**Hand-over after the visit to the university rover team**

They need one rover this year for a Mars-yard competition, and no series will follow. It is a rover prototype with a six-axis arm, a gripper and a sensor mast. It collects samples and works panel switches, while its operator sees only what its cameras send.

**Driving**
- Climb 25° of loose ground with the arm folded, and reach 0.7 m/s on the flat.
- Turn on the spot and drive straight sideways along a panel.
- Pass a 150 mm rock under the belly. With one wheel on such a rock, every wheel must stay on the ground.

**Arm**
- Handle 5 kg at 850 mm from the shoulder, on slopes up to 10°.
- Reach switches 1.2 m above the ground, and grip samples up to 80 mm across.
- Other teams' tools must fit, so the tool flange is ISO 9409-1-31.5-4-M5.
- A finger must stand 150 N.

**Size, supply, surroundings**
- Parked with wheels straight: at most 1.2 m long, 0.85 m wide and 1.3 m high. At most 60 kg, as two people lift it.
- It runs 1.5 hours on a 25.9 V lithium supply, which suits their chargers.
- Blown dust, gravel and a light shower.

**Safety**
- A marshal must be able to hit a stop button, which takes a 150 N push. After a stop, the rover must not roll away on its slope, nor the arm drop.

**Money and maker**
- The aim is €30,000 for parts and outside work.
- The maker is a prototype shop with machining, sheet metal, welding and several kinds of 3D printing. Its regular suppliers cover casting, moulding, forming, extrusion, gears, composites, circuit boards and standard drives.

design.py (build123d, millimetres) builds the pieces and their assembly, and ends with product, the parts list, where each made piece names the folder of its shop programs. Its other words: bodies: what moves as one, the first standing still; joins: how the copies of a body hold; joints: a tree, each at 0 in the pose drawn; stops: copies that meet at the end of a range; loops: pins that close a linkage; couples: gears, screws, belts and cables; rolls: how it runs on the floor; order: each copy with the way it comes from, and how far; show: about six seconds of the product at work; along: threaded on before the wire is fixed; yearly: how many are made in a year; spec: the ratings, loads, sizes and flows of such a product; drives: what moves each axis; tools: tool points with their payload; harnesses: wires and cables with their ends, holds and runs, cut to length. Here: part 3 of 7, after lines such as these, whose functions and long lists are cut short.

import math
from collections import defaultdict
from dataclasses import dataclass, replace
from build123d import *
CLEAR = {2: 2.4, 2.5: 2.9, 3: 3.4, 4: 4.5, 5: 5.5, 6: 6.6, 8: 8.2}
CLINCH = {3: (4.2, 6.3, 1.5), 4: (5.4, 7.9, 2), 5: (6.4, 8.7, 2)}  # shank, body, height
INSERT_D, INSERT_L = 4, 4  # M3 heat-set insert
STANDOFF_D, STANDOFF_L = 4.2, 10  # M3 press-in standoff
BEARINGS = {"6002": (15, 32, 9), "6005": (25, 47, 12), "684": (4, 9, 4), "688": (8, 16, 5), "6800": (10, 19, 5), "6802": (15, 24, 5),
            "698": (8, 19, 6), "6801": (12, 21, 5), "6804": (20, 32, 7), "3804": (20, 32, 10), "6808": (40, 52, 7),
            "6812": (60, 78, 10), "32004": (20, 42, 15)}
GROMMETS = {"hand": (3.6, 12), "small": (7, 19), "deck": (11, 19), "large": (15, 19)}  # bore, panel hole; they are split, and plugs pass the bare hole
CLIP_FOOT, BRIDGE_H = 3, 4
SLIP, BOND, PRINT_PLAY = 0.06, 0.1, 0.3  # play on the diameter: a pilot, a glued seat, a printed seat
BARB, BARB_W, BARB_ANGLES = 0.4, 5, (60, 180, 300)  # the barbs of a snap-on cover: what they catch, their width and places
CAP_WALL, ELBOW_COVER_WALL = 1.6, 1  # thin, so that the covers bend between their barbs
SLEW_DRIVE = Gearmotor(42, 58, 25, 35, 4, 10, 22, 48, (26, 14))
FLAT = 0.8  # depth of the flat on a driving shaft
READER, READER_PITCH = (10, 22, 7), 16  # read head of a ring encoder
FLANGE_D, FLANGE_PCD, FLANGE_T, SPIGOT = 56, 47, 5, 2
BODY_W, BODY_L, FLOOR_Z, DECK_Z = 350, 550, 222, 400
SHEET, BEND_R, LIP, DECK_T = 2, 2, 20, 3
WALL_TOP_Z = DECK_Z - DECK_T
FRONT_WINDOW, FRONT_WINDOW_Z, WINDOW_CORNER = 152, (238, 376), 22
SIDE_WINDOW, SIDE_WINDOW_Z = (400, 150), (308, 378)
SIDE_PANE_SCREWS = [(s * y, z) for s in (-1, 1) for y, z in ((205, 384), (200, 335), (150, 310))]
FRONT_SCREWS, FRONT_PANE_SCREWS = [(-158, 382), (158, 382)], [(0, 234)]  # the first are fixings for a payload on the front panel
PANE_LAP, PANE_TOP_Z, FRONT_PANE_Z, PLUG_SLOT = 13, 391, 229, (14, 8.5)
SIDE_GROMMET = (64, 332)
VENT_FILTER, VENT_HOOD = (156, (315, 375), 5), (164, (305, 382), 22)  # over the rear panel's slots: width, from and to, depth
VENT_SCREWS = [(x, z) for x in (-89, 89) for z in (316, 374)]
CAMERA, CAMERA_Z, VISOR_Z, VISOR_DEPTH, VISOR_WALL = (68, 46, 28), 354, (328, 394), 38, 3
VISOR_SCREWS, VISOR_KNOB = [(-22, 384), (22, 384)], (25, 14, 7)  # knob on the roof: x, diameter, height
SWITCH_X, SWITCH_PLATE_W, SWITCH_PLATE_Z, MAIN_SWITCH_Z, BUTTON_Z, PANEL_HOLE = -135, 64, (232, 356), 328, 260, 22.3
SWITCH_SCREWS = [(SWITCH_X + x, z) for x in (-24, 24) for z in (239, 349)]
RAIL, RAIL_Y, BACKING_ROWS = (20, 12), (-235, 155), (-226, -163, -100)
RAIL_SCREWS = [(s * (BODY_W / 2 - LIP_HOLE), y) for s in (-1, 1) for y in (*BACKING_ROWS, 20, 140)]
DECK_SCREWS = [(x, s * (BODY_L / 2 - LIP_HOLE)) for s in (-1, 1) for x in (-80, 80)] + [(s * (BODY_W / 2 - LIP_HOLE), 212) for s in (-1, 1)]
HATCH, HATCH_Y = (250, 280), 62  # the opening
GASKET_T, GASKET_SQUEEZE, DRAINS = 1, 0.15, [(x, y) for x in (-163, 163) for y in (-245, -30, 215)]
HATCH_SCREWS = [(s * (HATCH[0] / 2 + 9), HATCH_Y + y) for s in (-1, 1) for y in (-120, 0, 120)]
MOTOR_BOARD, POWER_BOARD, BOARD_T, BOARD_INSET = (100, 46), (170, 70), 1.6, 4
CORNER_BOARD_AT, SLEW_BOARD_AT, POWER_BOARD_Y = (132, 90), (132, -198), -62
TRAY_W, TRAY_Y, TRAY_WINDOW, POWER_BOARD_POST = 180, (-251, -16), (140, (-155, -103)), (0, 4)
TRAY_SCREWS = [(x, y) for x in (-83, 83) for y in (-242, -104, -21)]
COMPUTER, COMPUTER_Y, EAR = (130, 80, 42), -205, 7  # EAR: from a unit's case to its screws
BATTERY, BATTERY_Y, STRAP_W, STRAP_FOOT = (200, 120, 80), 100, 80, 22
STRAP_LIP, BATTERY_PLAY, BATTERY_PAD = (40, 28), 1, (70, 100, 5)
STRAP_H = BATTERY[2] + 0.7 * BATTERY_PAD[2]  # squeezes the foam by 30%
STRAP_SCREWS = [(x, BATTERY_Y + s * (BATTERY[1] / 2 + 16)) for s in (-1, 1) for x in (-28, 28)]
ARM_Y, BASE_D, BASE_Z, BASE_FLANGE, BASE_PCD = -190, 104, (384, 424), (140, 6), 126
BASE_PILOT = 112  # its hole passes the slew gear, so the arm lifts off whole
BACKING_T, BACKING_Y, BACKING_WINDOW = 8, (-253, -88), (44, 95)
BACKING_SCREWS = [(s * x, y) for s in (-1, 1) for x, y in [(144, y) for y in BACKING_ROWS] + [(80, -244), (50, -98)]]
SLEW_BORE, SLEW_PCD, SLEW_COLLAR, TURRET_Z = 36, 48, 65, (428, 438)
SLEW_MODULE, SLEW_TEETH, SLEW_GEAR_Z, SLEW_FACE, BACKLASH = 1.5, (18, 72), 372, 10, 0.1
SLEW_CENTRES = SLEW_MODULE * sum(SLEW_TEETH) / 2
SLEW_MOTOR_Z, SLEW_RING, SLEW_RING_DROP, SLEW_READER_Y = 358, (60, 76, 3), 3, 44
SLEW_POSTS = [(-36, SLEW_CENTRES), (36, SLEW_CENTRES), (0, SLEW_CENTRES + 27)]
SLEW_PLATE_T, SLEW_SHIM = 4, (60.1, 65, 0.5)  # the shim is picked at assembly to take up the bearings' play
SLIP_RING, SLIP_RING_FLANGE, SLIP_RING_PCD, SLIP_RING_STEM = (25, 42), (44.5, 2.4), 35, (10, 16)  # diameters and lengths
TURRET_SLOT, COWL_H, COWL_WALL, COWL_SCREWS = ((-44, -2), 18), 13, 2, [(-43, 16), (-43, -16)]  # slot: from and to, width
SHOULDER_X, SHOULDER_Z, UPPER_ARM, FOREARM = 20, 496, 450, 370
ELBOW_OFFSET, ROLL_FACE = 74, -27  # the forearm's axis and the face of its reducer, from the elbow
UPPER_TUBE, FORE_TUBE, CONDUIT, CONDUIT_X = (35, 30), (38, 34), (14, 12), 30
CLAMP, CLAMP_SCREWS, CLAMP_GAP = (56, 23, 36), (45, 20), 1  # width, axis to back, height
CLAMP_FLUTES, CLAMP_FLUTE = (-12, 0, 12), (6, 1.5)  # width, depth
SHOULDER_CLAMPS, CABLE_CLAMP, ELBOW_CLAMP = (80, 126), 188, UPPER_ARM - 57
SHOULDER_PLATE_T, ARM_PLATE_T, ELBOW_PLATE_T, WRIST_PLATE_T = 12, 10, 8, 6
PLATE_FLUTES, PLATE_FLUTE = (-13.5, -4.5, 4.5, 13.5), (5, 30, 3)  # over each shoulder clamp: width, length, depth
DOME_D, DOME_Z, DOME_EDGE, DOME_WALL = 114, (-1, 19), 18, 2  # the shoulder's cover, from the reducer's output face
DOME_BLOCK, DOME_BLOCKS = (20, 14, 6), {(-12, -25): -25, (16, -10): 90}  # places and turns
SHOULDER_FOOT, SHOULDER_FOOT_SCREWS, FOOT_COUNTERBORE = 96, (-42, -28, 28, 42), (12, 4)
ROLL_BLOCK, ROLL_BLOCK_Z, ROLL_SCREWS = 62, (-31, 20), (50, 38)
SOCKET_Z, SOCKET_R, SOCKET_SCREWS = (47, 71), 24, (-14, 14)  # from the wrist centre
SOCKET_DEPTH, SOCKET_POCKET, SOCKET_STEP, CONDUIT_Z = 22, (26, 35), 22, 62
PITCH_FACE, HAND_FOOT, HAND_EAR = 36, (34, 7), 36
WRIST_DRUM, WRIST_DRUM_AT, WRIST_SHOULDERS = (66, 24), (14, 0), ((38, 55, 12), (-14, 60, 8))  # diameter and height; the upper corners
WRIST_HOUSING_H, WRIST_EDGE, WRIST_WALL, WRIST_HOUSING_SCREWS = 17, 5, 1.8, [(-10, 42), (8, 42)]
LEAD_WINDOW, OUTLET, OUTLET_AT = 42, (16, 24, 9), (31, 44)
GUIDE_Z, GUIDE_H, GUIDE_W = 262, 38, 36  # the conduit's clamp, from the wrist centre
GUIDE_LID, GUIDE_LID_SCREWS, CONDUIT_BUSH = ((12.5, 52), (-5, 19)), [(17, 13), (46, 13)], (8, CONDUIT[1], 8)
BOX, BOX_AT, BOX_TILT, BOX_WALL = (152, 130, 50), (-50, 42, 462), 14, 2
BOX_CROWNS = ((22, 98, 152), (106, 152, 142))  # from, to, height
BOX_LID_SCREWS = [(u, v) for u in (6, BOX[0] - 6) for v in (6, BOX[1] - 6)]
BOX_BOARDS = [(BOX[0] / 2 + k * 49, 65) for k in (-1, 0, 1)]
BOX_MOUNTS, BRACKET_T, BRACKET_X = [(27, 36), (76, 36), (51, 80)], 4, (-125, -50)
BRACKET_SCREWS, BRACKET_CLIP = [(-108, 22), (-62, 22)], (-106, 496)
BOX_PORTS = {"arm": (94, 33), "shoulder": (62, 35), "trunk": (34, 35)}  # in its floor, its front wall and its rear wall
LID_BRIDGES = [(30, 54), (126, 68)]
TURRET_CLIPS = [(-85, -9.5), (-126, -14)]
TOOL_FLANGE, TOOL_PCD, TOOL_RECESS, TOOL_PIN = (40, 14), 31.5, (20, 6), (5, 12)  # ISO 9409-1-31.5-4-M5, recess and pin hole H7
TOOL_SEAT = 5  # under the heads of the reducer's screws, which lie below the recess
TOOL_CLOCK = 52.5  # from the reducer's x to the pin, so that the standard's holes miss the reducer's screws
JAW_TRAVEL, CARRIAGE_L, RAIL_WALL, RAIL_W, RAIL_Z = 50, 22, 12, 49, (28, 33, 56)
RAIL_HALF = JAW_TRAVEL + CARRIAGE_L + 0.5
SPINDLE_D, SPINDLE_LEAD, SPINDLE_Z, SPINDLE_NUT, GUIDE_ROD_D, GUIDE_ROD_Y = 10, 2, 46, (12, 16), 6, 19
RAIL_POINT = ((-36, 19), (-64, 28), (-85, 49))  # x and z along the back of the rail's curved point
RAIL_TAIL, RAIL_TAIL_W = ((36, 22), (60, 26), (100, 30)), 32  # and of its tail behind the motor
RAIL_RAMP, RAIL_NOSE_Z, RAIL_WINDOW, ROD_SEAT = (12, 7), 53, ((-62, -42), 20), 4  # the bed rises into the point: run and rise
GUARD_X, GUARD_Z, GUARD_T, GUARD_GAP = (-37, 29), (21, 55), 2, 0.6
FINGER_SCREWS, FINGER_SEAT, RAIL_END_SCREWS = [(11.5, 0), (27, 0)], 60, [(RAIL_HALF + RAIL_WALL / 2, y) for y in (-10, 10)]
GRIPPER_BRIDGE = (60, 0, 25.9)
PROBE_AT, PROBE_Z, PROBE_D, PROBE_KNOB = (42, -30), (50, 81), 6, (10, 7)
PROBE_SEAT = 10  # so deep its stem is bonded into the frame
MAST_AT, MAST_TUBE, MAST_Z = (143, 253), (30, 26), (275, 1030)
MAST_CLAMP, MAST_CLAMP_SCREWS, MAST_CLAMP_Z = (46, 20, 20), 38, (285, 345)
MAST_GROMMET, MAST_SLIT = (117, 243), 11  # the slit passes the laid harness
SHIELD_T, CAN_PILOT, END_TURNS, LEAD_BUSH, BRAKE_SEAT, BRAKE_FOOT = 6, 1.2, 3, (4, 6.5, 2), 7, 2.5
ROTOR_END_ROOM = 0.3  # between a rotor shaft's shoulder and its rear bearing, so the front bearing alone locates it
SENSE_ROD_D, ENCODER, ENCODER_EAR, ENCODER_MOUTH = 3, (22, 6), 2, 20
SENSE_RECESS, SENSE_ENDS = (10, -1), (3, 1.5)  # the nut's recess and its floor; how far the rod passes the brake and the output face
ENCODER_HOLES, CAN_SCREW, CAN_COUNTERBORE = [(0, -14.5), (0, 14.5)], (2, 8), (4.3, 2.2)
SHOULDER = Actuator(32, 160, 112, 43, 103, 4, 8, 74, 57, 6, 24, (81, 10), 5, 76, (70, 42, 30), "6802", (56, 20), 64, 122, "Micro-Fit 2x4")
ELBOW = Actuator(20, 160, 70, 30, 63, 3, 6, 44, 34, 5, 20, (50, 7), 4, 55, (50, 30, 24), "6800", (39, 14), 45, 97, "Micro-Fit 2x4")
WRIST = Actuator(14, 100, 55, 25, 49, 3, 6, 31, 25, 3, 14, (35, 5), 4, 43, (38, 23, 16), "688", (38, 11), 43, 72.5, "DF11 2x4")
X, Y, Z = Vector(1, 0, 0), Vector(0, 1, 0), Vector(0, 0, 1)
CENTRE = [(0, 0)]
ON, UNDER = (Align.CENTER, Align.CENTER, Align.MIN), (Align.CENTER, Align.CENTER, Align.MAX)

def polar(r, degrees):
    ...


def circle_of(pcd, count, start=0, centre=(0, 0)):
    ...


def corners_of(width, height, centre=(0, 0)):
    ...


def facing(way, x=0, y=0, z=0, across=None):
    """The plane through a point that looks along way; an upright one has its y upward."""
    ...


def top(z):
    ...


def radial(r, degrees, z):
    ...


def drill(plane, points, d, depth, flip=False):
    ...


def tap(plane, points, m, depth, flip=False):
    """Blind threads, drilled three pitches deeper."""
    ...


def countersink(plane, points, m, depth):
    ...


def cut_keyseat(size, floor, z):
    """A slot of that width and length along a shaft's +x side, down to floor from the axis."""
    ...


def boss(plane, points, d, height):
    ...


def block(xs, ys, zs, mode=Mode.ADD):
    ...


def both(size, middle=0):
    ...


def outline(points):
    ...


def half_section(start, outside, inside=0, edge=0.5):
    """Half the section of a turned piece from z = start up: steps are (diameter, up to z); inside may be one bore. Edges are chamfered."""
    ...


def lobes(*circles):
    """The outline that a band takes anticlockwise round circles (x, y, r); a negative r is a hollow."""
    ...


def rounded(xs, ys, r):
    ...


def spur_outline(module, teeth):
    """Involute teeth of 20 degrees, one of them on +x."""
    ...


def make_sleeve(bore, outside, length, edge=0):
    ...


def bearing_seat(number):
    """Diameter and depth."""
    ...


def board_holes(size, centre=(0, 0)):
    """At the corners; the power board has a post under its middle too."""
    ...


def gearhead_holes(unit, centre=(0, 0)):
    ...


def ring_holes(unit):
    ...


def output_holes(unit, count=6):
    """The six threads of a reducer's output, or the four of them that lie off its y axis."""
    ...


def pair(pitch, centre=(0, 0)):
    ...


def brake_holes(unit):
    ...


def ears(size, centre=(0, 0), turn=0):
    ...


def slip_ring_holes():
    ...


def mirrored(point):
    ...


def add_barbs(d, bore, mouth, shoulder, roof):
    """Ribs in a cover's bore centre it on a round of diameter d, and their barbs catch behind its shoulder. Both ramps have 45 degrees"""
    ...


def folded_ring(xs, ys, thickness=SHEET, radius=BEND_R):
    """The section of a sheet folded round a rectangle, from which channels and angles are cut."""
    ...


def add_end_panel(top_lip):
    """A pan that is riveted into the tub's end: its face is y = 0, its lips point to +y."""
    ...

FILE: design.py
def make_rear_panel():
    with BuildPart() as part:
        add_end_panel((MAST_TUBE[0] / 2 + 6 - MAST_AT[0], BODY_W / 2 - LIP - 1))
        drill(Plane.XZ, [hole for z in MAST_CLAMP_Z for hole in pair(MAST_CLAMP_SCREWS, (-MAST_AT[0], z))], CLEAR[4], SHEET)
        drill(Plane.XZ, VENT_SCREWS, CLINCH[3][0], SHEET)
        with BuildSketch(Plane.XZ), Locations((0, 345)), GridLocations(14, 0, 11, 1):
            SlotOverall(50, 4, rotation=90)
        extrude(amount=-SHEET, mode=Mode.SUBTRACT)
    return part.part


def make_side_pane():
    with BuildPart() as part:
        extrude(rounded(both(SIDE_WINDOW[0] + 2 * PANE_LAP), (SIDE_WINDOW_Z[0] - 8, PANE_TOP_Z), 4), SHEET)
        drill(top(SHEET), SIDE_PANE_SCREWS + VISOR_SCREWS, CLEAR[3], SHEET)
        drill(top(SHEET), [(0, CAMERA_Z)], 18, SHEET)
        drill(top(SHEET), [SIDE_GROMMET, mirrored(SIDE_GROMMET)], GROMMETS["small"][1], SHEET)
    return part.part


def make_front_pane():
    """Clear, and bedded in sealant behind the front window; the slot for the camera's plug lies behind the camera and is sealed round it."""
    with BuildPart() as part:
        extrude(rounded(both(FRONT_WINDOW + 2 * PANE_LAP), (FRONT_PANE_Z, PANE_TOP_Z), 4), SHEET)
        drill(top(SHEET), FRONT_PANE_SCREWS + VISOR_SCREWS, CLEAR[3], SHEET)
        extrude(rounded(both(PLUG_SLOT[0]), both(PLUG_SLOT[1], CAMERA_Z), 1), SHEET, mode=Mode.SUBTRACT)
    return part.part


def make_switch_plate():
    with BuildPart() as part:
        extrude(rounded(both(SWITCH_PLATE_W, SWITCH_X), SWITCH_PLATE_Z, 3), SHEET)
        drill(top(SHEET), SWITCH_SCREWS, CLEAR[3], SHEET)
        drill(top(SHEET), [(SWITCH_X, MAIN_SWITCH_Z), (SWITCH_X, BUTTON_Z)], PANEL_HOLE, SHEET)
    return part.part


def make_camera_visor():
    """White roof and cheeks round a body camera: y is up, z out of the wall."""
    width = CAMERA[0] + 2 * VISOR_WALL
    with BuildPart() as part:
        block(both(width), VISOR_Z, (0, VISOR_DEPTH))
        fillet(part.edges().filter_by(Axis.Z).group_by(Axis.Y)[-1], 4)
        block(both(CAMERA[0] + PRINT_PLAY), (VISOR_Z[0], VISOR_Z[1] - VISOR_WALL), (VISOR_WALL, VISOR_DEPTH), Mode.SUBTRACT)
        block(both(CAMERA[0] + PRINT_PLAY), (VISOR_Z[0], CAMERA_Z + 14), (0, VISOR_WALL), Mode.SUBTRACT)
        boss(facing(Y, VISOR_KNOB[0], VISOR_Z[1], VISOR_DEPTH / 2), CENTRE, *VISOR_KNOB[1:])
        drill(top(VISOR_WALL), VISOR_SCREWS, CLEAR[3], VISOR_WALL)
        drill(facing(X, width / 2, CAMERA_Z, VISOR_WALL + CAMERA[2] / 2), CENTRE, CLEAR[3], width)
    return part.part


def make_vent_filter():
    width, heights, depth = VENT_FILTER
    with BuildPart() as part:
        block(both(width), heights, (0, depth))
    return part.part


def make_vent_hood():
    """Roofs the rear panel's slots and their filter, and is open only at the bottom; a bead of sealant lies along its top."""
    width, (low, high), depth = VENT_HOOD
    with BuildPart() as part:
        block(both(width + 28), (low, high), (0, VISOR_WALL))
        block(both(width), (low, high), (0, depth))
        block(both(width - 2 * VISOR_WALL), (low, high - VISOR_WALL), (0, depth - VISOR_WALL), Mode.SUBTRACT)
        drill(top(VISOR_WALL), VENT_SCREWS, CLEAR[3], VISOR_WALL)
    return part.part


def base_holes():
    return circle_of(BASE_PCD, 6, 0, (0, ARM_Y))


def hatch_opening():
    return rounded(both(HATCH[0]), both(HATCH[1], HATCH_Y), 12)


def make_deck():
    """Open notches free it from the mast and the mast's harness."""
    face = top(DECK_T)
    with BuildPart() as part:
        extrude(rounded(both(BODY_W), both(BODY_L), 3), DECK_T)
        extrude(hatch_opening(), DECK_T, mode=Mode.SUBTRACT)
        drill(face, [(0, ARM_Y)], BASE_PILOT + 1, DECK_T)
        drill(face, base_holes(), CLEAR[6], DECK_T)
        drill(face, RAIL_SCREWS + DECK_SCREWS, CLEAR[4], DECK_T)
        drill(face, HATCH_SCREWS, CLINCH[4][0], DECK_T)
        drill(face, BACKING_SCREWS, CLEAR[5], DECK_T)
        extrude(lobes(*[(MAST_AT[0], y, (MAST_TUBE[0] + 1) / 2) for y in (MAST_AT[1], BODY_L)]), DECK_T, mode=Mode.SUBTRACT)
        drill(face, [MAST_GROMMET], GROMMETS["deck"][1], DECK_T)
        extrude(lobes((*MAST_GROMMET, MAST_SLIT / 2), (*MAST_AT, MAST_SLIT / 2)), DECK_T, mode=Mode.SUBTRACT)
    return part.part


def make_notch_cover():
    """Slid round the back of the mast and bedded in sealant; its lip hangs over the rear panel's edge. The origin is on the mast's axis."""
    xs, rear = both(58, 2), BODY_L / 2 - MAST_AT[1]
    with BuildPart() as part:
        block(xs, (3, rear + SHEET), (0, SHEET))
        block(xs, (rear, rear + SHEET), (-14, SHEET))
        drill(top(SHEET), CENTRE, MAST_TUBE[0] + PRINT_PLAY, SHEET)
    return part.part


def add_hatch_blank(thickness):
    extrude(rounded(both(HATCH[0] + 34), both(HATCH[1] + 20, HATCH_Y), 12), thickness)
    drill(top(thickness), HATCH_SCREWS, CLEAR[4], thickness)


def make_hatch():
    with BuildPart() as part:
        add_hatch_blank(SHEET)
    return part.part


def make_hatch_gasket():
    with BuildPart() as part:
        add_hatch_blank(GASKET_T)
        extrude(hatch_opening(), GASKET_T, mode=Mode.SUBTRACT)
    return part.part


def make_deck_rail():
    """A channel along each edge of the deck, which stiffens it and takes payloads."""
    width, height = RAIL
    with BuildPart() as part:
        block(RAIL_Y, both(width), (0, height))
        block(RAIL_Y, both(width - 2 * SHEET), (SHEET, height), Mode.SUBTRACT)
        drill(top(SHEET), [(y, 0) for x, y in RAIL_SCREWS if x > 0], CLEAR[4], SHEET)
    return part.part


def make_backing_plate():
    """Screwed to the deck all round, close beside the deck's screws in the lips, so it takes the arm's moment to the walls whichever way
    the arm reaches. Its seats for the arm's base and the pinion's bearing set the slew gears' centres"""
    face = top(BACKING_T)
    with BuildPart() as part:
        extrude(rounded(both(BODY_W - 2 * LIP - 6), BACKING_Y, 10), BACKING_T)
        for x in both(208):
            extrude(rounded(both(BACKING_WINDOW[0], x), both(BACKING_WINDOW[1], sum(BACKING_Y) / 2), 12), BACKING_T, mode=Mode.SUBTRACT)
        drill(face, [(0, ARM_Y)], BASE_PILOT, BACKING_T)
        drill(face, base_holes(), 6, BACKING_T)
        drill(face, [(0, ARM_Y + SLEW_CENTRES)], bearing_seat("6800")[0], BACKING_T)
        drill(face, BACKING_SCREWS, 5, BACKING_T)
        drill(face, [(x, ARM_Y + y) for x, y in SLEW_POSTS], 5, BACKING_T)
    return part.part


def make_tray():
    """A screw stands beside each corner post of the power board"""
    with BuildPart() as part:
        extrude(rounded(both(TRAY_W), TRAY_Y, 5), SHEET)
        extrude(rounded(both(TRAY_WINDOW[0]), TRAY_WINDOW[1], 10), SHEET, mode=Mode.SUBTRACT)
        drill(top(SHEET), TRAY_SCREWS, CLEAR[3], SHEET)
        drill(top(SHEET), board_holes(POWER_BOARD, (0, POWER_BOARD_Y)), STANDOFF_D, SHEET)
        drill(top(SHEET), ears(COMPUTER, (0, COMPUTER_Y)), CLINCH[4][0], SHEET)
    return part.part


def make_battery_strap():
    """A hat over the pack, with a lip over each of its ends"""
    half, height, (lip_w, lip_h) = BATTERY[1] / 2 + BATTERY_PLAY, STRAP_H, STRAP_LIP
    with BuildPart() as lips:
        extrude(Plane.XZ * folded_ring(both(BATTERY[0] + 2 * (BATTERY_PLAY + SHEET)), (0, height + SHEET)), lip_w / 2, both=True)
        block(both(2 * BATTERY[0]), both(lip_w), (0, height - lip_h), Mode.SUBTRACT)
    right = [(half, height), (half, 0), (half + STRAP_FOOT, 0), (half + STRAP_FOOT, SHEET), (half + SHEET, SHEET), (half + SHEET, height + SHEET)]
    with BuildPart() as part:
        with BuildSketch(Plane.YZ) as section:
            add(outline(right + [mirrored(p) for p in right[::-1]]))
            for corners, r in (((right[0], right[4]), BEND_R), ((right[1], right[5]), BEND_R + SHEET)):
                fillet([v for v in section.vertices() if (round(abs(v.X), 3), round(v.Y, 3)) in corners], r)
        extrude(amount=STRAP_W / 2, both=True)
        add(lips.part)
        drill(top(SHEET), [(x, y - BATTERY_Y) for x, y in STRAP_SCREWS], CLEAR[4], SHEET)
    return part.part


def make_board(size):
    with BuildPart() as part:
        Box(*size, BOARD_T, align=ON)
        drill(top(BOARD_T), board_holes(size), 3.2, BOARD_T)
    return part.part


def make_motor_board():
    return make_board(MOTOR_BOARD)


def make_power_board():
    return make_board(POWER_BOARD)


# ---------------------------------------------------------------- slew
def make_arm_base():
    (low, high), (seat, width) = BASE_Z, bearing_seat("6812")
    outside = [(seat + 10, WALL_TOP_Z - 4), (BASE_PILOT - SLIP, DECK_Z), (BASE_FLANGE[0], DECK_Z + BASE_FLANGE[1]), (BASE_D, high - 4), (seat + 8, high)]
    with BuildPart() as part:
        revolve(half_section(low, outside, [(seat, low + width), (seat - 5, high - width), (seat, high)], 0.8), Axis.Z)
        drill(top(DECK_Z + BASE_FLANGE[1]), circle_of(BASE_PCD, 6), CLEAR[6], BASE_FLANGE[1])
    return part.part


def slew_holes():
    return circle_of(SLEW_PCD, 4, 45)


SLEW_DOWEL = [(SLEW_PCD / 2, 0)]  # 4 x 12, at each end of the shaft
SLEW_FOOT_Z = BASE_Z[0] - SLEW_SHIM[2]


def make_slew_shaft():
    with BuildPart() as part:
        revolve(half_section(SLEW_FOOT_Z, [(BEARINGS["6812"][0], BASE_Z[1]), (SLEW_COLLAR, TURRET_Z[0])], SLEW_BORE), Axis.Z)
        drill(top(TURRET_Z[0]), slew_holes(), CLEAR[5], TURRET_Z[0] - SLEW_FOOT_Z)
        drill(top(TURRET_Z[0]), SLEW_DOWEL, 4, TURRET_Z[0] - SLEW_FOOT_Z)
    return part.part


def make_slew_gear():
    seat = SLEW_FOOT_Z - SLEW_GEAR_Z
    with BuildPart() as part:
        extrude(spur_outline(SLEW_MODULE, SLEW_TEETH[1]), SLEW_FACE)
        drill(top(SLEW_FACE), CENTRE, SLEW_PCD, SLEW_FACE)
        outside = [(SLEW_RING[0] - BOND, -SLEW_RING_DROP), (SLEW_COLLAR, seat), (SLEW_BORE - SLIP, seat + 3)]
        revolve(half_section(-SLEW_RING_DROP - SLEW_RING[2], outside, [(SLEW_PCD + 7, 0), (SLIP_RING[0] + 0.2, seat + 3)]), Axis.Z)
        drill(top(seat), slew_holes(), 5, seat)
        drill(top(seat), SLEW_DOWEL, 4, seat)
        tap(top(0), slip_ring_holes(), 3, 6.5, flip=True)
    return part.part


PINION_HUB, PINION_BORE, PINION_SCREW_Z = (20, 8), SLEW_DRIVE.shaft + 0.03, -3.5


def make_slew_pinion():
    """Its upper end runs in a bearing in the backing plate"""
    seat, (journal, _, width) = WALL_TOP_Z - BACKING_T - SLEW_GEAR_Z, BEARINGS["6800"]
    inside = [(PINION_BORE, SLEW_MOTOR_Z + SLEW_DRIVE.shaft_l + 0.5 - SLEW_GEAR_Z), (4.2, seat + width)]
    with BuildPart() as part:
        extrude(spur_outline(SLEW_MODULE, SLEW_TEETH[0]), SLEW_FACE + 1)
        drill(top(SLEW_FACE + 1), CENTRE, 12, SLEW_FACE + 1)
        revolve(half_section(-PINION_HUB[1], [(PINION_HUB[0], SLEW_FACE + 1), (journal + 2.5, seat), (journal, seat + width)], inside), Axis.Z)
        drill(radial(PINION_HUB[0] / 2, 0, PINION_SCREW_Z), CENTRE, 4, 7)
    return part.part


def make_slew_motor_plate():
    """Its forked tongue keeps the slip ring's stem from turning"""
    motor, face, stem = (0, SLEW_CENTRES), top(SLEW_PLATE_T), SLIP_RING_STEM[0]
    left, right, rear = SLEW_POSTS
    tongue = [(stem - 2, -stem / 2, 2), (stem + 20, 20, -20)]
    with BuildPart() as part:
        extrude(lobes((*left, 8), *[(-x, y, r) for x, y, r in tongue[::-1]], *tongue, (*right, 8), (*rear, 8)), SLEW_PLATE_T)
        extrude(rounded(both(stem - 2 * FLAT + PRINT_PLAY), (-stem, stem / 2 + 1), 2), SLEW_PLATE_T, mode=Mode.SUBTRACT)
        drill(face, [motor], SLEW_DRIVE.pilot, SLEW_PLATE_T)
        drill(face, gearhead_holes(SLEW_DRIVE, motor), CLEAR[SLEW_DRIVE.bolt], SLEW_PLATE_T)
        drill(face, SLEW_POSTS, CLEAR[5], SLEW_PLATE_T)
        drill(face, pair(READER_PITCH, (0, SLEW_READER_Y)), 3, SLEW_PLATE_T)
    return part.part


def make_slew_post():
    return make_sleeve(CLEAR[5], 12, WALL_TOP_Z - BACKING_T - SLEW_MOTOR_Z - SLEW_PLATE_T, 0.5)


SHOULDER_PLATE_Y = CLAMP[1] - SHOULDER.mount - SHOULDER_PLATE_T / 2


def shoulder_foot_holes():
    return [(SHOULDER_X + x, SHOULDER_PLATE_Y) for x in SHOULDER_FOOT_SCREWS]


def turret_slot(grown):
    (rear, front), width = TURRET_SLOT
    return rounded((rear - grown, front + grown), both(width + 2 * grown), 4 + grown)


def make_turret_plate():
    """Turns on the base; its tail carries the driver box, and the arm's supply comes up through the slot."""
    thickness = TURRET_Z[1] - TURRET_Z[0]
    face = top(thickness)
    with BuildPart() as part:
        extrude(lobes((66, -32, 10), (0, 0, 48), (-130, 30, 10), (-130, -18, 10), (0, 0, 48)), thickness)
        extrude(turret_slot(0), thickness, mode=Mode.SUBTRACT)
        drill(face, slew_holes(), CLEAR[5], thickness)
        drill(face, slew_holes(), 9.5, 5.5)
        drill(face, SLEW_DOWEL, 4, thickness)
        drill(face, shoulder_foot_holes(), CLEAR[6], thickness)
        drill(top(0), shoulder_foot_holes(), *FOOT_COUNTERBORE, flip=True)
        drill(face, BRACKET_SCREWS, 5, thickness)
        drill(face, TURRET_CLIPS + COWL_SCREWS, 3, thickness)
    return part.part


def make_turret_cowl():
    """Roofs the turret's slot against rain and soil; it is bedded in sealant, and the harness leaves level through its tail"""
    (rear, front), width = TURRET_SLOT

    def roof(drop):
        side = [(rear - 5, -5), (front + 5, -5), (front + 5, 1 - drop), (front - 25, COWL_H - drop), (rear - 5, COWL_H - drop)]
        return extrude(Plane.XZ * outline(side), width, both=True, mode=Mode.PRIVATE)

    with BuildPart() as room:
        extrude(turret_slot(0), COWL_H)
        add(roof(COWL_WALL), mode=Mode.INTERSECT)
    with BuildPart() as part:
        extrude(turret_slot(COWL_WALL), COWL_H)
        add(roof(0), mode=Mode.INTERSECT)
        extrude(lobes(*[(*at, 4) for at in COWL_SCREWS]), COWL_WALL)
        add(room.part, mode=Mode.SUBTRACT)
        extrude(facing(-X, rear + 1) * lobes((0, 0, 3), (0, 4.5, 3)), 6, mode=Mode.SUBTRACT)
        drill(top(COWL_WALL), COWL_SCREWS, CLEAR[3], COWL_WALL)
    return part.part

def make_box_bracket():
    """An angle on the turret's tail; its upright lies behind the driver box"""
    back, height = BOX_AT[1], 130
    with BuildPart() as part:
        extrude(facing(X, BRACKET_X[0]) * folded_ring((-back, back), (0, 2 * height), BRACKET_T, 4), BRACKET_X[1] - BRACKET_X[0])
        block(BRACKET_X, (12, back), (0, height), Mode.INTERSECT)
        drill(top(BRACKET_T), BRACKET_SCREWS, CLEAR[5], BRACKET_T)
        drill(Plane(Pos(0, 0, -TURRET_Z[1]) * box_place()), BOX_MOUNTS, 4, BRACKET_T)
        drill(facing(-Y, 0, back - BRACKET_T, -TURRET_Z[1]), [BRACKET_CLIP], 3, BRACKET_T)
    return part.part


def box_place():
    return facing(Y, *BOX_AT).location * Rot(0, 0, BOX_TILT)


def box_outline(inset):
    with BuildSketch() as sketch:
        add(rounded((inset, BOX[0] - inset), (inset, BOX[1] - inset), 5 - inset))
        for start, end, height in BOX_CROWNS:
            add(rounded((start + inset, end - inset), (BOX[1] / 2, height - inset), 7 - inset))
    return sketch.face()


def box_ports():
    """The planes on the driver box's outside where its three harnesses leave."""
    return {"arm": facing(-Y, BOX_PORTS["arm"][0], 0, BOX_PORTS["arm"][1]),
            "shoulder": facing(-X, 0, *BOX_PORTS["shoulder"]), "trunk": facing(X, BOX[0], *BOX_PORTS["trunk"])}


def box_board_holes():
    return [hole for at in BOX_BOARDS for hole in board_holes(MOTOR_BOARD[::-1], at)]


BOX_RIM, BOX_BOSS = BOX[2] - BOX_WALL, 6.5


def make_driver_box():
    with BuildPart() as part:
        extrude(box_outline(0), BOX_RIM)
        extrude(top(BOX_WALL) * box_outline(BOX_WALL), BOX_RIM, mode=Mode.SUBTRACT)
        boss(top(0), BOX_LID_SCREWS, 10, BOX_RIM)
        boss(top(0), box_board_holes(), 7.4, BOX_BOSS)
        drill(top(BOX_RIM), BOX_LID_SCREWS, INSERT_D, 8)
        drill(top(BOX_BOSS), box_board_holes(), INSERT_D, 5.2)
        drill(top(BOX_WALL), BOX_MOUNTS, CLEAR[4], BOX_WALL)
        for name, plane in box_ports().items():
            drill(plane, CENTRE, GROMMETS["large" if name == "arm" else "small"][1], BOX_WALL)
    return part.part


def add_tie_bridge(plane):
    """Takes a cable tie; the bundle runs along the plane's x."""
    with Locations(plane.offset(-1)):
        Box(12, 5, BRIDGE_H + 1, align=ON)
    with Locations(plane):
        Box(6, 5, BRIDGE_H / 2, align=ON, mode=Mode.SUBTRACT)


def make_driver_box_lid():
    with BuildPart() as part:
        extrude(box_outline(0), BOX_WALL)
        for u, v in LID_BRIDGES:
            add_tie_bridge(facing(Z, u, v, BOX_WALL))
        drill(top(BOX_WALL), BOX_LID_SCREWS, CLEAR[3], BOX_WALL)
    return part.part


# ---------------------------------------------------------------- joint actuators: the output face is z = 0, leads leave toward +x
SHIELD_SCREWS = (100, 220, 340)


def lead_slit(unit):
    """From the bush's hole out through the can's end: width and length, floor, middle."""
    return (LEAD_BUSH[0], unit.can_end - unit.lead_at + LEAD_BUSH[0] + 1), unit.stator[0] / 2, -(unit.can_end + unit.lead_at + 1) / 2


def make_can(unit):
    """Motor housing: pilots in the reducer and holds front bearing, stator and end shield. Its screws lie flush, and the stator's leads
    fold into its slit, so the finished actuator passes its link's hole."""
    stator_d, (seat, width), nose = unit.stator[0], bearing_seat(unit.bearing), CAN_PILOT - unit.length
    flange_d = unit.d - (2 * BARB + PRINT_PLAY if unit is ELBOW else 0)
    outside = [(unit.can_d, -unit.mount), (flange_d, -unit.length), (unit.spline[0] + 6 - SLIP, nose)]
    inside = [(stator_d + 1, -unit.shield_at), (stator_d + 0.04, -unit.stator_at - END_TURNS), (stator_d - 2, -unit.length - width),
              (seat, -unit.length), (seat - 3, nose)]
    with BuildPart() as part:
        revolve(half_section(-unit.can_end, outside, inside), Axis.Z)
        drill(top(-unit.length), ring_holes(unit), CLEAR[unit.bolt], unit.flange)
        drill(radial(unit.can_d / 2, 0, -unit.lead_at), CENTRE, LEAD_BUSH[1], 6)
        cut_keyseat(*lead_slit(unit))
        drill(top(-unit.length), pair(unit.pcd), CLEAR[CAN_SCREW[0]], unit.flange)
        drill(top(-unit.mount), pair(unit.pcd), *CAN_COUNTERBORE, flip=True)
        for angle in SHIELD_SCREWS:
            countersink(radial(unit.can_d / 2, angle, SHIELD_T / 2 - unit.can_end), CENTRE, CAN_SCREW[0], 4)
    return part.part


def make_shield(unit):
    """Closes the can and holds the rear bearing; its outer face is z = 0"""
    d, (seat, width) = unit.stator[0] + 1 - SLIP, bearing_seat(unit.bearing)
    with BuildPart() as part:
        revolve(half_section(0, [(d, SHIELD_T)], [(seat - 3, SHIELD_T - width), (seat, SHIELD_T)], 0.3), Axis.Z)
        drill(facing(-Z), brake_holes(unit), 3, SHIELD_T)
        for angle in SHIELD_SCREWS:
            tap(radial(d / 2, angle, SHIELD_T / 2), CENTRE, CAN_SCREW[0], CAN_SCREW[1] - 1)
    return part.part


def clip_seat(unit):
    """The wave generator's outer face."""
    return 2 - unit.length + unit.spline[1]


def rotor_flats(unit):
    """From and to along the rotor shaft: the flat for the wave generator, and the one for the brake disc."""
    return [(2 - unit.length, clip_seat(unit) + 3), (-unit.can_end - 7, -unit.can_end - 2)]


def make_rotor_shaft(unit):
    flats, width = rotor_flats(unit), BEARINGS[unit.bearing][2]
    outside = [(unit.shaft, ROTOR_END_ROOM - unit.shield_at), (unit.shaft + 2, -unit.length - width), (unit.shaft, flats[0][1])]
    groove = make_sleeve(*unit.clip[:2], unit.clip[2] + 0.05)  # DIN 6799
    with BuildPart() as part:
        revolve(half_section(flats[1][0], outside, unit.shaft / 2 + 0.5, 0.3), Axis.Z)
        with Locations(top(clip_seat(unit))):
            add(groove, mode=Mode.SUBTRACT)
        for span in flats:
            block((unit.shaft / 2 - FLAT, unit.shaft), both(unit.shaft), span, Mode.SUBTRACT)
    return part.part


def make_sense_rod(unit):
    """Brings the output's angle back through the rotor shaft to the encoder. It is screwed through the output flange and locked by a nut"""
    return make_sleeve(0, SENSE_ROD_D, sense_rod_length(unit), 0.5)


def sense_rod_length(unit):
    return unit.encoder_at + sum(SENSE_ENDS)


def make_cap(unit):
    """White cover that snaps over the brake; z = 0 is the brake's foot. The sockets of brake and encoder stand in its window."""
    (d, length), height = unit.brake, unit.overall - unit.can_end
    bore, roof = unit.cap_d - 2 * CAP_WALL, height - CAP_WALL
    with BuildPart() as part:
        revolve(half_section(PRINT_PLAY, [(unit.cap_d, height)], [(bore, roof), (0, height)], 0), Axis.Z)
        fillet(part.edges().group_by(Axis.Z)[-1], 2.5)
        add_barbs(d, bore, PRINT_PLAY, BRAKE_FOOT, roof)
        drill(top(height), CENTRE, 5, 0.6)
        block((d / 2 - 3, unit.cap_d), both(14), (0, length + ENCODER[1] + PRINT_PLAY), Mode.SUBTRACT)
    return part.part


def make_shoulder_can():
    return make_can(SHOULDER)


def make_shoulder_shield():
    return make_shield(SHOULDER)


def make_shoulder_rotor_shaft():
    return make_rotor_shaft(SHOULDER)


def make_shoulder_sense_rod():
    return make_sense_rod(SHOULDER)


def make_shoulder_cap():
    return make_cap(SHOULDER)


def make_elbow_can():
    return make_can(ELBOW)


def make_elbow_shield():
    return make_shield(ELBOW)


def make_elbow_rotor_shaft():
    return make_rotor_shaft(ELBOW)


def make_elbow_sense_rod():
    return make_sense_rod(ELBOW)


def make_elbow_cap():
    return make_cap(ELBOW)


def make_wrist_can():
    return make_can(WRIST)


def make_wrist_shield():
    return make_shield(WRIST)


def make_wrist_rotor_shaft():
    return make_rotor_shaft(WRIST)


def make_wrist_sense_rod():
    return make_sense_rod(WRIST)


def make_wrist_cap():
    return make_cap(WRIST)


def cut_actuator_seat(plane, unit, depth):
    """The can's hole and the threads for the reducer's ring."""
    drill(plane, CENTRE, unit.can_hole, depth)
    drill(plane, ring_holes(unit), unit.bolt, depth)


def cut_output_seat(plane, unit, depth):
    drill(plane, CENTRE, unit.pilot, depth)
    drill(plane, output_holes(unit), CLEAR[unit.output_bolt], depth)


# ---------------------------------------------------------------- arm links
def make_shoulder_plate():
    """Stands on the turret with a milled foot."""
    foot = TURRET_Z[1] - SHOULDER_Z
    with BuildPart() as part:
        extrude(lobes((0, 0, SHOULDER.d / 2 + 1), *[(x, foot + 2, 2) for x in both(SHOULDER_FOOT)]), SHOULDER_PLATE_T)
        cut_actuator_seat(top(SHOULDER_PLATE_T), SHOULDER, SHOULDER_PLATE_T)
        tap(facing(-Y, 0, foot, SHOULDER_PLATE_T / 2), [(x, 0) for x in SHOULDER_FOOT_SCREWS], 6, 12)
    return part.part


def clamp_holes(*heights):
    return [hole for z in heights for hole in corners_of(*CLAMP_SCREWS, (0, z))]


def upper_arm_outline(grown=0):
    x, end = CLAMP[0] / 2 - 4, SHOULDER_CLAMPS[1] + CLAMP[2] / 2 - 4
    return lobes(*[(u, v, r + grown) for u, v, r in ((0, 0, 40), (x + 34, 50, -30), (x, end, 4), (-x, end, 4), (-x - 34, 50, -30))])


def plate_flutes():
    width, length, _ = PLATE_FLUTE
    return [[(x, y) for y in both(length - width, z)] for z in SHOULDER_CLAMPS for x in PLATE_FLUTES]


def make_upper_arm_plate():
    """It is ribbed like the clamps that it carries."""
    face = top(ARM_PLATE_T)
    with BuildPart() as part:
        extrude(upper_arm_outline(), ARM_PLATE_T)
        for ends in plate_flutes():
            extrude(face * lobes(*[(*end, PLATE_FLUTE[0] / 2) for end in ends]), -PLATE_FLUTE[2], mode=Mode.SUBTRACT)
        cut_output_seat(face, SHOULDER, ARM_PLATE_T)
        drill(face, clamp_holes(*SHOULDER_CLAMPS), 5, ARM_PLATE_T)
        drill(face, DOME_BLOCKS, 3, ARM_PLATE_T)
    return part.part


def cushion(face, span, edge):
    """An outline raised from and to these heights, with its upper edge rounded."""
    with BuildPart() as part:
        extrude(top(span[0]) * face, span[1] - span[0])
        fillet(part.edges().group_by(Axis.Z)[-1], edge)
    return part.part


def disc(d, centre=(0, 0)):
    with BuildSketch() as sketch, Locations(centre):
        Circle(d / 2)
    return sketch.face()


def dome_block_seats():
    return [Pos(*at, DOME_Z[1] - 1) * Rot(0, 0, turn) for at, turn in DOME_BLOCKS.items()]


def make_shoulder_cover():
    """Rounded housing that turns with the upper arm, and keeps soil off the reducer's seal and screws."""
    (rim, crown), (length, width, height) = DOME_Z, DOME_BLOCK
    with BuildPart() as part:
        add(cushion(disc(DOME_D), DOME_Z, DOME_EDGE))
        add(cushion(disc(DOME_D - 2 * DOME_WALL), (rim, crown - DOME_WALL - 0.6), DOME_EDGE - DOME_WALL), mode=Mode.SUBTRACT)
        extrude(top(rim) * upper_arm_outline(PRINT_PLAY), ARM_PLATE_T - rim, mode=Mode.SUBTRACT)
        boss(top(ARM_PLATE_T), DOME_BLOCKS, 8, crown - 1 - ARM_PLATE_T)
        revolve(half_section(ARM_PLATE_T - 3, [(SHOULDER.pilot - PRINT_PLAY, crown - 1)], SHOULDER.pilot - 5), Axis.Z)  # pilots in the plate
        with Locations(*dome_block_seats()):
            Box(length + PRINT_PLAY, width + PRINT_PLAY, height, align=ON, mode=Mode.SUBTRACT)
        drill(top(crown), DOME_BLOCKS, CLEAR[3], crown)
    return part.part


def make_cover_block():
    """Spreads a screw's grip on the shoulder's cover."""
    length, width, height = DOME_BLOCK
    with BuildPart() as part:
        extrude(rounded(both(length), both(width), 2), height)
        drill(top(height), CENTRE, CLEAR[3], height)
    return part.part


def add_clamp(size, bore, holes, m):
    """A block round a tube along z, slit toward +x; the screws that fasten it draw the slit shut."""
    width, back, height = size
    extrude(rounded(both(width), both(2 * back), 2), height / 2, both=True)
    Cylinder(bore / 2, height, mode=Mode.SUBTRACT)
    block((0, width), both(CLAMP_GAP), both(height), Mode.SUBTRACT)
    drill(facing(Y, y=back), holes, CLEAR[m], 2 * back)


def make_blue_tube_clamp():
    with BuildPart() as part:
        add_clamp(CLAMP, UPPER_TUBE[0], clamp_holes(0), 5)
    return part.part


def make_tube_clamp():
    """The shoulder's clamps are ribbed at the back."""
    width, depth = CLAMP_FLUTE
    with BuildPart() as part:
        add(make_blue_tube_clamp())
        for y in CLAMP_FLUTES:
            block((-CLAMP[0], depth - CLAMP[0] / 2), both(width, y), both(CLAMP[2]), Mode.SUBTRACT)
    return part.part


CABLE_LUG_CLIP = (-42, 0)


def make_cable_lug():
    """Nut plate of the clamp half way up the upper arm; its ear holds the harness."""
    with BuildPart() as part:
        extrude(rounded((CABLE_LUG_CLIP[0] - 18, CLAMP[0] / 2), both(CLAMP[2]), 5), ELBOW_PLATE_T)
        drill(top(ELBOW_PLATE_T), clamp_holes(0), 5, ELBOW_PLATE_T)
        drill(top(ELBOW_PLATE_T), [CABLE_LUG_CLIP], 3, ELBOW_PLATE_T)
    return part.part


def make_elbow_plate():
    x, clamp = CLAMP[0] / 2 - 3, ELBOW_CLAMP - UPPER_ARM
    end = clamp - CLAMP[2] / 2 + 3
    with BuildPart() as part:
        extrude(lobes((0, 0, ELBOW.d / 2 + 1), (-x, end, 3), (x, end, 3)), ELBOW_PLATE_T)
        cut_actuator_seat(top(ELBOW_PLATE_T), ELBOW, ELBOW_PLATE_T)
        drill(top(ELBOW_PLATE_T), clamp_holes(clamp), 5, ELBOW_PLATE_T)
    return part.part


def make_elbow_cover():
    """Orange dust cover over the elbow's reducer and its screws; its barbs snap in behind the reducer."""
    d, mouth, roof, face = ELBOW.d + 3, PRINT_PLAY - ELBOW.mount, -1.8, -0.6
    bore = d - 2 * ELBOW_COVER_WALL
    with BuildPart() as part:
        revolve(half_section(mouth, [(d, face)], [(bore, roof), (ELBOW.pcd - 5, face)], 0), Axis.Z)
        add_barbs(ELBOW.d, bore, mouth, -ELBOW.length, roof)
    return part.part


def roll_block_holes(x=0):
    return corners_of(*ROLL_SCREWS, (x, sum(ROLL_BLOCK_Z) / 2))


FOREARM_CLIP = (ELBOW_OFFSET, 6)


def make_forearm_plate():
    x, (low, high) = ELBOW_OFFSET + ROLL_BLOCK / 2 - 3, ROLL_BLOCK_Z
    with BuildPart() as part:
        extrude(lobes((0, 0, ELBOW.d / 2), (x, low + 3, 3), (x, high - 3, 3)), ELBOW_PLATE_T)
        cut_output_seat(top(ELBOW_PLATE_T), ELBOW, ELBOW_PLATE_T)
        drill(top(ELBOW_PLATE_T), roll_block_holes(ELBOW_OFFSET), CLEAR[4], ELBOW_PLATE_T)
        drill(top(ELBOW_PLATE_T), [FOREARM_CLIP], 3, ELBOW_PLATE_T)
    return part.part


LEAD_NOTCH, LEAD_NOTCH_Z = 14, ROLL_FACE + WRIST.lead_at - 6  # for the motor's leads


def make_roll_block():
    """Houses the actuator that turns the forearm; z from the elbow."""
    (low, high), seat = ROLL_BLOCK_Z, ROLL_FACE + WRIST.mount
    with BuildPart() as part:
        extrude(top(low) * rounded(both(ROLL_BLOCK), both(ROLL_BLOCK), 2), high - low)
        drill(top(high), CENTRE, WRIST.can_hole, high - low)
        drill(top(seat), CENTRE, WRIST.d + 1, seat - low)
        tap(top(seat), ring_holes(WRIST), 3, 8, flip=True)
        for side in (-1, 1):
            tap(facing(Y * side, y=side * ROLL_BLOCK / 2), roll_block_holes(), 4, 9.5)
        block((0, ROLL_BLOCK), both(LEAD_NOTCH), (LEAD_NOTCH_Z, high), Mode.SUBTRACT)
    return part.part


def make_roll_cover():
    with BuildPart() as part:
        extrude(rounded(both(ROLL_BLOCK), ROLL_BLOCK_Z, 4), SHEET)
        drill(top(SHEET), roll_block_holes(), CLEAR[4], SHEET)
    return part.part


SLEEVE_FLOOR = 6


def make_forearm_sleeve():
    """Bolted to the roll reducer and bonded into the forearm tube"""
    with BuildPart() as part:
        revolve(half_section(0, [(FORE_TUBE[0], SLEEVE_FLOOR), (FORE_TUBE[1] - BOND, 46)], [(WRIST.pilot, SLEEVE_FLOOR), (31.2, 46)]), Axis.Z)
        drill(top(SLEEVE_FLOOR), output_holes(WRIST), CLEAR[3], SLEEVE_FLOOR)
    return part.part


GUIDE_SCREWS = corners_of(48, 22)


def make_conduit_clamp():
    """Front half of the clamp under the elbow: holds the conduit in a small cable box; the tube is along z."""
    with BuildPart() as part:
        extrude(rounded((CLAMP_GAP / 2, 12), both(58), 2), GUIDE_H / 2, both=True)
        extrude(rounded((6, 44), both(GUIDE_W), 3), GUIDE_H / 2, both=True)
        extrude(top(GUIDE_H / 2 - 12) * rounded((6, 56), both(GUIDE_W), 5), 12)  # cut back to pass the upper arm
        Cylinder(FORE_TUBE[0] / 2, GUIDE_H, mode=Mode.SUBTRACT)
        drill(top(GUIDE_H / 2), [(CONDUIT_X, 0)], CONDUIT[1], GUIDE_H)
        drill(top(0), [(CONDUIT_X, 0)], CONDUIT[0] + PRINT_PLAY, GUIDE_H)
        drill(facing(-X, CLAMP_GAP / 2), GUIDE_SCREWS, INSERT_D, 8)
        block(both(16, CONDUIT_X), (0, GUIDE_W), (2, 10), Mode.SUBTRACT)
        drill(GUIDE_LID_SEAT, GUIDE_LID_SCREWS, INSERT_D, 5.2, flip=True)
    return part.part


GUIDE_LID_SEAT = facing(-Y, y=GUIDE_W / 2)


def make_cable_box_lid():
    """Shuts the hand hole through which the plugs are fed into the conduit."""
    with BuildPart() as part:
        extrude(rounded(*GUIDE_LID, 3), SHEET)
        drill(top(SHEET), GUIDE_LID_SCREWS, CLEAR[3], SHEET)
    return part.part


def add_strap(bore, width, height, holes):
    """The rear half of a printed tube clamp, toward -x, with ears 6 thick."""
    Cylinder(bore / 2 + 4, height)
    block((-6.5, 0), both(width), both(height))
    block((-CLAMP_GAP / 2, bore), both(2 * width), both(height), Mode.SUBTRACT)
    Cylinder(bore / 2, height, mode=Mode.SUBTRACT)
    drill(facing(-X, -6.5), holes, CLEAR[3], 7)
    drill(facing(-X, -6.5), holes, 6.4, bore, flip=True)


def make_conduit_strap():
    with BuildPart() as part:
        add_strap(FORE_TUBE[0], 58, GUIDE_H, GUIDE_SCREWS)
    return part.part


def make_wrist_socket():
    """Bonded onto the forearm's end; reaches out to the wrist plate."""
    (low, high), reach = SOCKET_Z, PITCH_FACE + WRIST.mount
    with BuildPart() as part:
        extrude(top(low) * lobes((0, 0, SOCKET_R), (CONDUIT_X, 0, 10), (SOCKET_R - 3, reach - 3, 3), (3 - SOCKET_R, reach - 3, 3)), high - low)
        drill(top(high), CENTRE, FORE_TUBE[0] + BOND, SOCKET_DEPTH)
        drill(top(high), CENTRE, FORE_TUBE[1], high - low)
        drill(top(high), [(0, SOCKET_POCKET[1])], SOCKET_POCKET[0], high - low)
        drill(top(high), [(CONDUIT_X, 0)], CONDUIT[0] + BOND, high - low)
        block((SOCKET_STEP, 2 * CONDUIT_X), both(2 * reach), (low, CONDUIT_Z), Mode.SUBTRACT)
        tap(facing(Y, 0, reach, (low + high) / 2), [(x, 0) for x in SOCKET_SCREWS], 5, 12)
    return part.part


def wrist_outline(grown=0):
    x, end = SOCKET_R - 3, SOCKET_Z[1] - 3
    return lobes((0, 0, WRIST.d / 2 + 2.5 + grown), (x, end, 3 + grown), (-x, end, 3 + grown))


def make_wrist_plate():
    with BuildPart() as part:
        extrude(wrist_outline(), WRIST_PLATE_T)
        cut_actuator_seat(top(WRIST_PLATE_T), WRIST, WRIST_PLATE_T)
        drill(top(WRIST_PLATE_T), [(x, sum(SOCKET_Z) / 2) for x in SOCKET_SCREWS], CLEAR[5], WRIST_PLATE_T)
        drill(top(WRIST_PLATE_T), WRIST_HOUSING_SCREWS, 3, WRIST_PLATE_T)
    return part.part


def make_wrist_housing():
    """A round drum about the pitch motor, on a back that rises to the forearm and cradles the tool outlet. The motor's leads pass its window."""
    (d, height), face = WRIST_DRUM, top(WRIST_HOUSING_H)

    def cradle(grown):
        return face * rounded(*[both(size + 2 * grown, at) for size, at in zip(OUTLET, OUTLET_AT)], grown)

    with BuildPart() as part:
        for inset, mode in ((0, Mode.ADD), (WRIST_WALL, Mode.SUBTRACT)):
            back = lobes(*[(x, y, r - inset) for x, y, r in ((*WRIST_DRUM_AT, d / 2 - 1), *WRIST_SHOULDERS)])
            add(cushion(back, (inset, WRIST_HOUSING_H - inset), WRIST_EDGE - inset), mode=mode)
            add(cushion(disc(d - 2 * inset, WRIST_DRUM_AT), (inset, height - inset), WRIST_EDGE - inset), mode=mode)
        extrude(wrist_outline(PRINT_PLAY), WRIST_PLATE_T, mode=Mode.SUBTRACT)
        block((-d, WRIST_DRUM_AT[0] / 2), (-d, 0), (0, WRIST_PLATE_T), Mode.SUBTRACT)
        boss(top(WRIST_PLATE_T), WRIST_HOUSING_SCREWS, 8, WRIST_HOUSING_H - WRIST_PLATE_T)
        extrude(cradle(2.2), 4)
        extrude(cradle(PRINT_PLAY / 2), 4, mode=Mode.SUBTRACT)
        drill(top(height), CENTRE, WRIST.can_hole, height)
        block((-d, 0), both(LEAD_WINDOW), (0, height), Mode.SUBTRACT)
        drill(face, WRIST_HOUSING_SCREWS, CLEAR[3], WRIST_HOUSING_H)
    return part.part


def make_tool_outlet():
    """An XT60 socket that lies on its side, with its mouth toward +y."""
    width, length, height = OUTLET
    mouth = facing(Y, 0, length / 2, height / 2)
    with BuildPart() as part:
        Box(*OUTLET, align=ON)
        chamfer(part.edges().filter_by(Axis.Y).group_by(Axis.X)[-1], 2.5)
        drill(mouth, pair(7.2), 4.3, 8)
    return part.part


def hand_outline():
    ring = (0, 0, WRIST.d / 2 + 1)
    return lobes(ring, (HAND_EAR, 0, 8.5), ring, (2 - PITCH_FACE, 16, 2), (2 - PITCH_FACE, -16, 2))


def make_hand_bracket():
    """A tee: its foot (toward -x) is bolted to the pitch reducer, its ring carries the tool's actuator along z."""
    (width, thickness), r = HAND_FOOT, WRIST.d / 2 + 1
    sole = facing(-X, -PITCH_FACE, across=Z)
    with BuildPart() as part:
        extrude(hand_outline(), width / 2, both=True)
        for side in (-1, 1):
            block((thickness - PITCH_FACE, 2 * r), both(2 * r), (side * WRIST_PLATE_T / 2, side * width), Mode.SUBTRACT)
        cut_actuator_seat(top(WRIST_PLATE_T / 2), WRIST, WRIST_PLATE_T)
        drill(top(WRIST_PLATE_T / 2), [(HAND_EAR, 0)], GROMMETS["hand"][1], WRIST_PLATE_T)
        drill(sole, CENTRE, WRIST.pilot, SPIGOT + 0.5)
        drill(sole, output_holes(WRIST, 4), CLEAR[3], thickness)
        drill(sole.offset(-thickness), output_holes(WRIST, 4), 6.2, 3, flip=True)
    return part.part


# ---------------------------------------------------------------- gripper
def tool_holes(turn=0):
    """The four threads and the pin hole of the tool flange."""
    return circle_of(TOOL_PCD, 4, turn + 45), [polar(TOOL_PCD / 2, turn)]


def make_tool_flange():
    (d, height), (recess, depth), (screws, pin) = TOOL_FLANGE, TOOL_RECESS, tool_holes(TOOL_CLOCK)
    with BuildPart() as part:
        revolve(half_section(0, [(d, height)], [(WRIST.pilot, height - depth), (recess, height)]), Axis.Z)
        drill(top(height), output_holes(WRIST, 4), CLEAR[3], height)
        drill(top(height), output_holes(WRIST, 4), 6.1, height - TOOL_SEAT)
        drill(top(height), screws, 5, height)
        drill(top(height), pin, TOOL_PIN[0], height)
    return part.part


def cut_rail_wall(plane, bearing):
    """Seats of the lead screw's bearing and of both guide rods, in a wall's inner face."""
    _, seat, width = BEARINGS[bearing]
    drill(plane, CENTRE, seat + PRINT_PLAY, width)
    drill(plane, CENTRE, seat - 2.5, width + 0.5)
    drill(plane, pair(2 * GUIDE_ROD_Y), GUIDE_ROD_D + PRINT_PLAY, ROD_SEAT)


GRIP_MOTOR_X, GRIPPER_SEAT = RAIL_HALF + RAIL_WALL, TOOL_FLANGE[1] + 10


def make_gripper_frame():
    """A slim bow that curves forward to a point; two guards shield the carriages. Its four screws lie between lead screw and guide rods,
    and are reached with the jaws open."""
    foot, (back, bed, crown), (screws, pin) = TOOL_FLANGE[1], RAIL_Z, tool_holes()
    (run, rise), tip, tail, hub, guard = RAIL_RAMP, RAIL_POINT[-1], RAIL_TAIL[-1], TOOL_FLANGE[0] / 2 + 2, RAIL_W / 2 + GUARD_GAP
    with BuildPart() as part:
        with BuildSketch(Plane.XZ):
            with BuildLine():
                ThreePointArc(*RAIL_POINT)
                Polyline(tip, (tip[0], tip[1] + 1.5), (-RAIL_HALF, RAIL_NOSE_Z), (-RAIL_HALF, bed + rise), (run - RAIL_HALF, bed), (tail[0], bed), tail)
                ThreePointArc(*RAIL_TAIL)
                Polyline(RAIL_TAIL[0], (hub, foot), (-hub, foot), RAIL_POINT[0])
            make_face()
        extrude(amount=RAIL_W, both=True)
        half = [(tail[0] - 12, RAIL_TAIL_W / 2 - 12, 12), (GUARD_X[1], RAIL_W / 2 - 10, 10), (tip[0] + 7, RAIL_W / 2 - 8, 8)]
        extrude(lobes(*half, *[(x, -y, r) for x, y, r in half[::-1]]), crown, mode=Mode.INTERSECT)
        extrude(Plane.XZ * rounded(GUARD_X, GUARD_Z, 10), guard + GUARD_T, both=True)
        block(GUARD_X, both(2 * guard), (bed, crown), Mode.SUBTRACT)
        extrude(rounded(RAIL_WINDOW[0], both(RAIL_WINDOW[1]), 6), crown, mode=Mode.SUBTRACT)
        block(both(10, PROBE_AT[0]), (PROBE_AT[1], 0), (back, bed))
        add_tie_bridge(facing(-Z, *GRIPPER_BRIDGE))
        boss(top(back), [PROBE_AT], 9, PROBE_Z[0] - back)
        revolve(half_section(foot + 1 - TOOL_RECESS[1], [(TOOL_RECESS[0] - BOND, foot + 1)]), Axis.Z)
        drill(top(PROBE_Z[0]), [PROBE_AT], PROBE_D + PRINT_PLAY, PROBE_SEAT)
        drill(top(bed), screws, CLEAR[5], bed)
        drill(top(bed), screws, 9.5, bed - GRIPPER_SEAT)
        # The spigot centres the hand, and the pin only clocks it; it is bonded in with a flange as its jig
        drill(top(foot), pin, TOOL_PIN[0] + PRINT_PLAY, TOOL_PIN[1] - 5, flip=True)
        cut_rail_wall(facing(X, -RAIL_HALF, 0, SPINDLE_Z), "684")
        drill(top(bed), RAIL_END_SCREWS, CLEAR[3], bed)
        drill(top(RAIL_END_SEAT), RAIL_END_SCREWS, 6.5, bed)
    return part.part


RAIL_END_SEAT = RAIL_Z[1] - 4
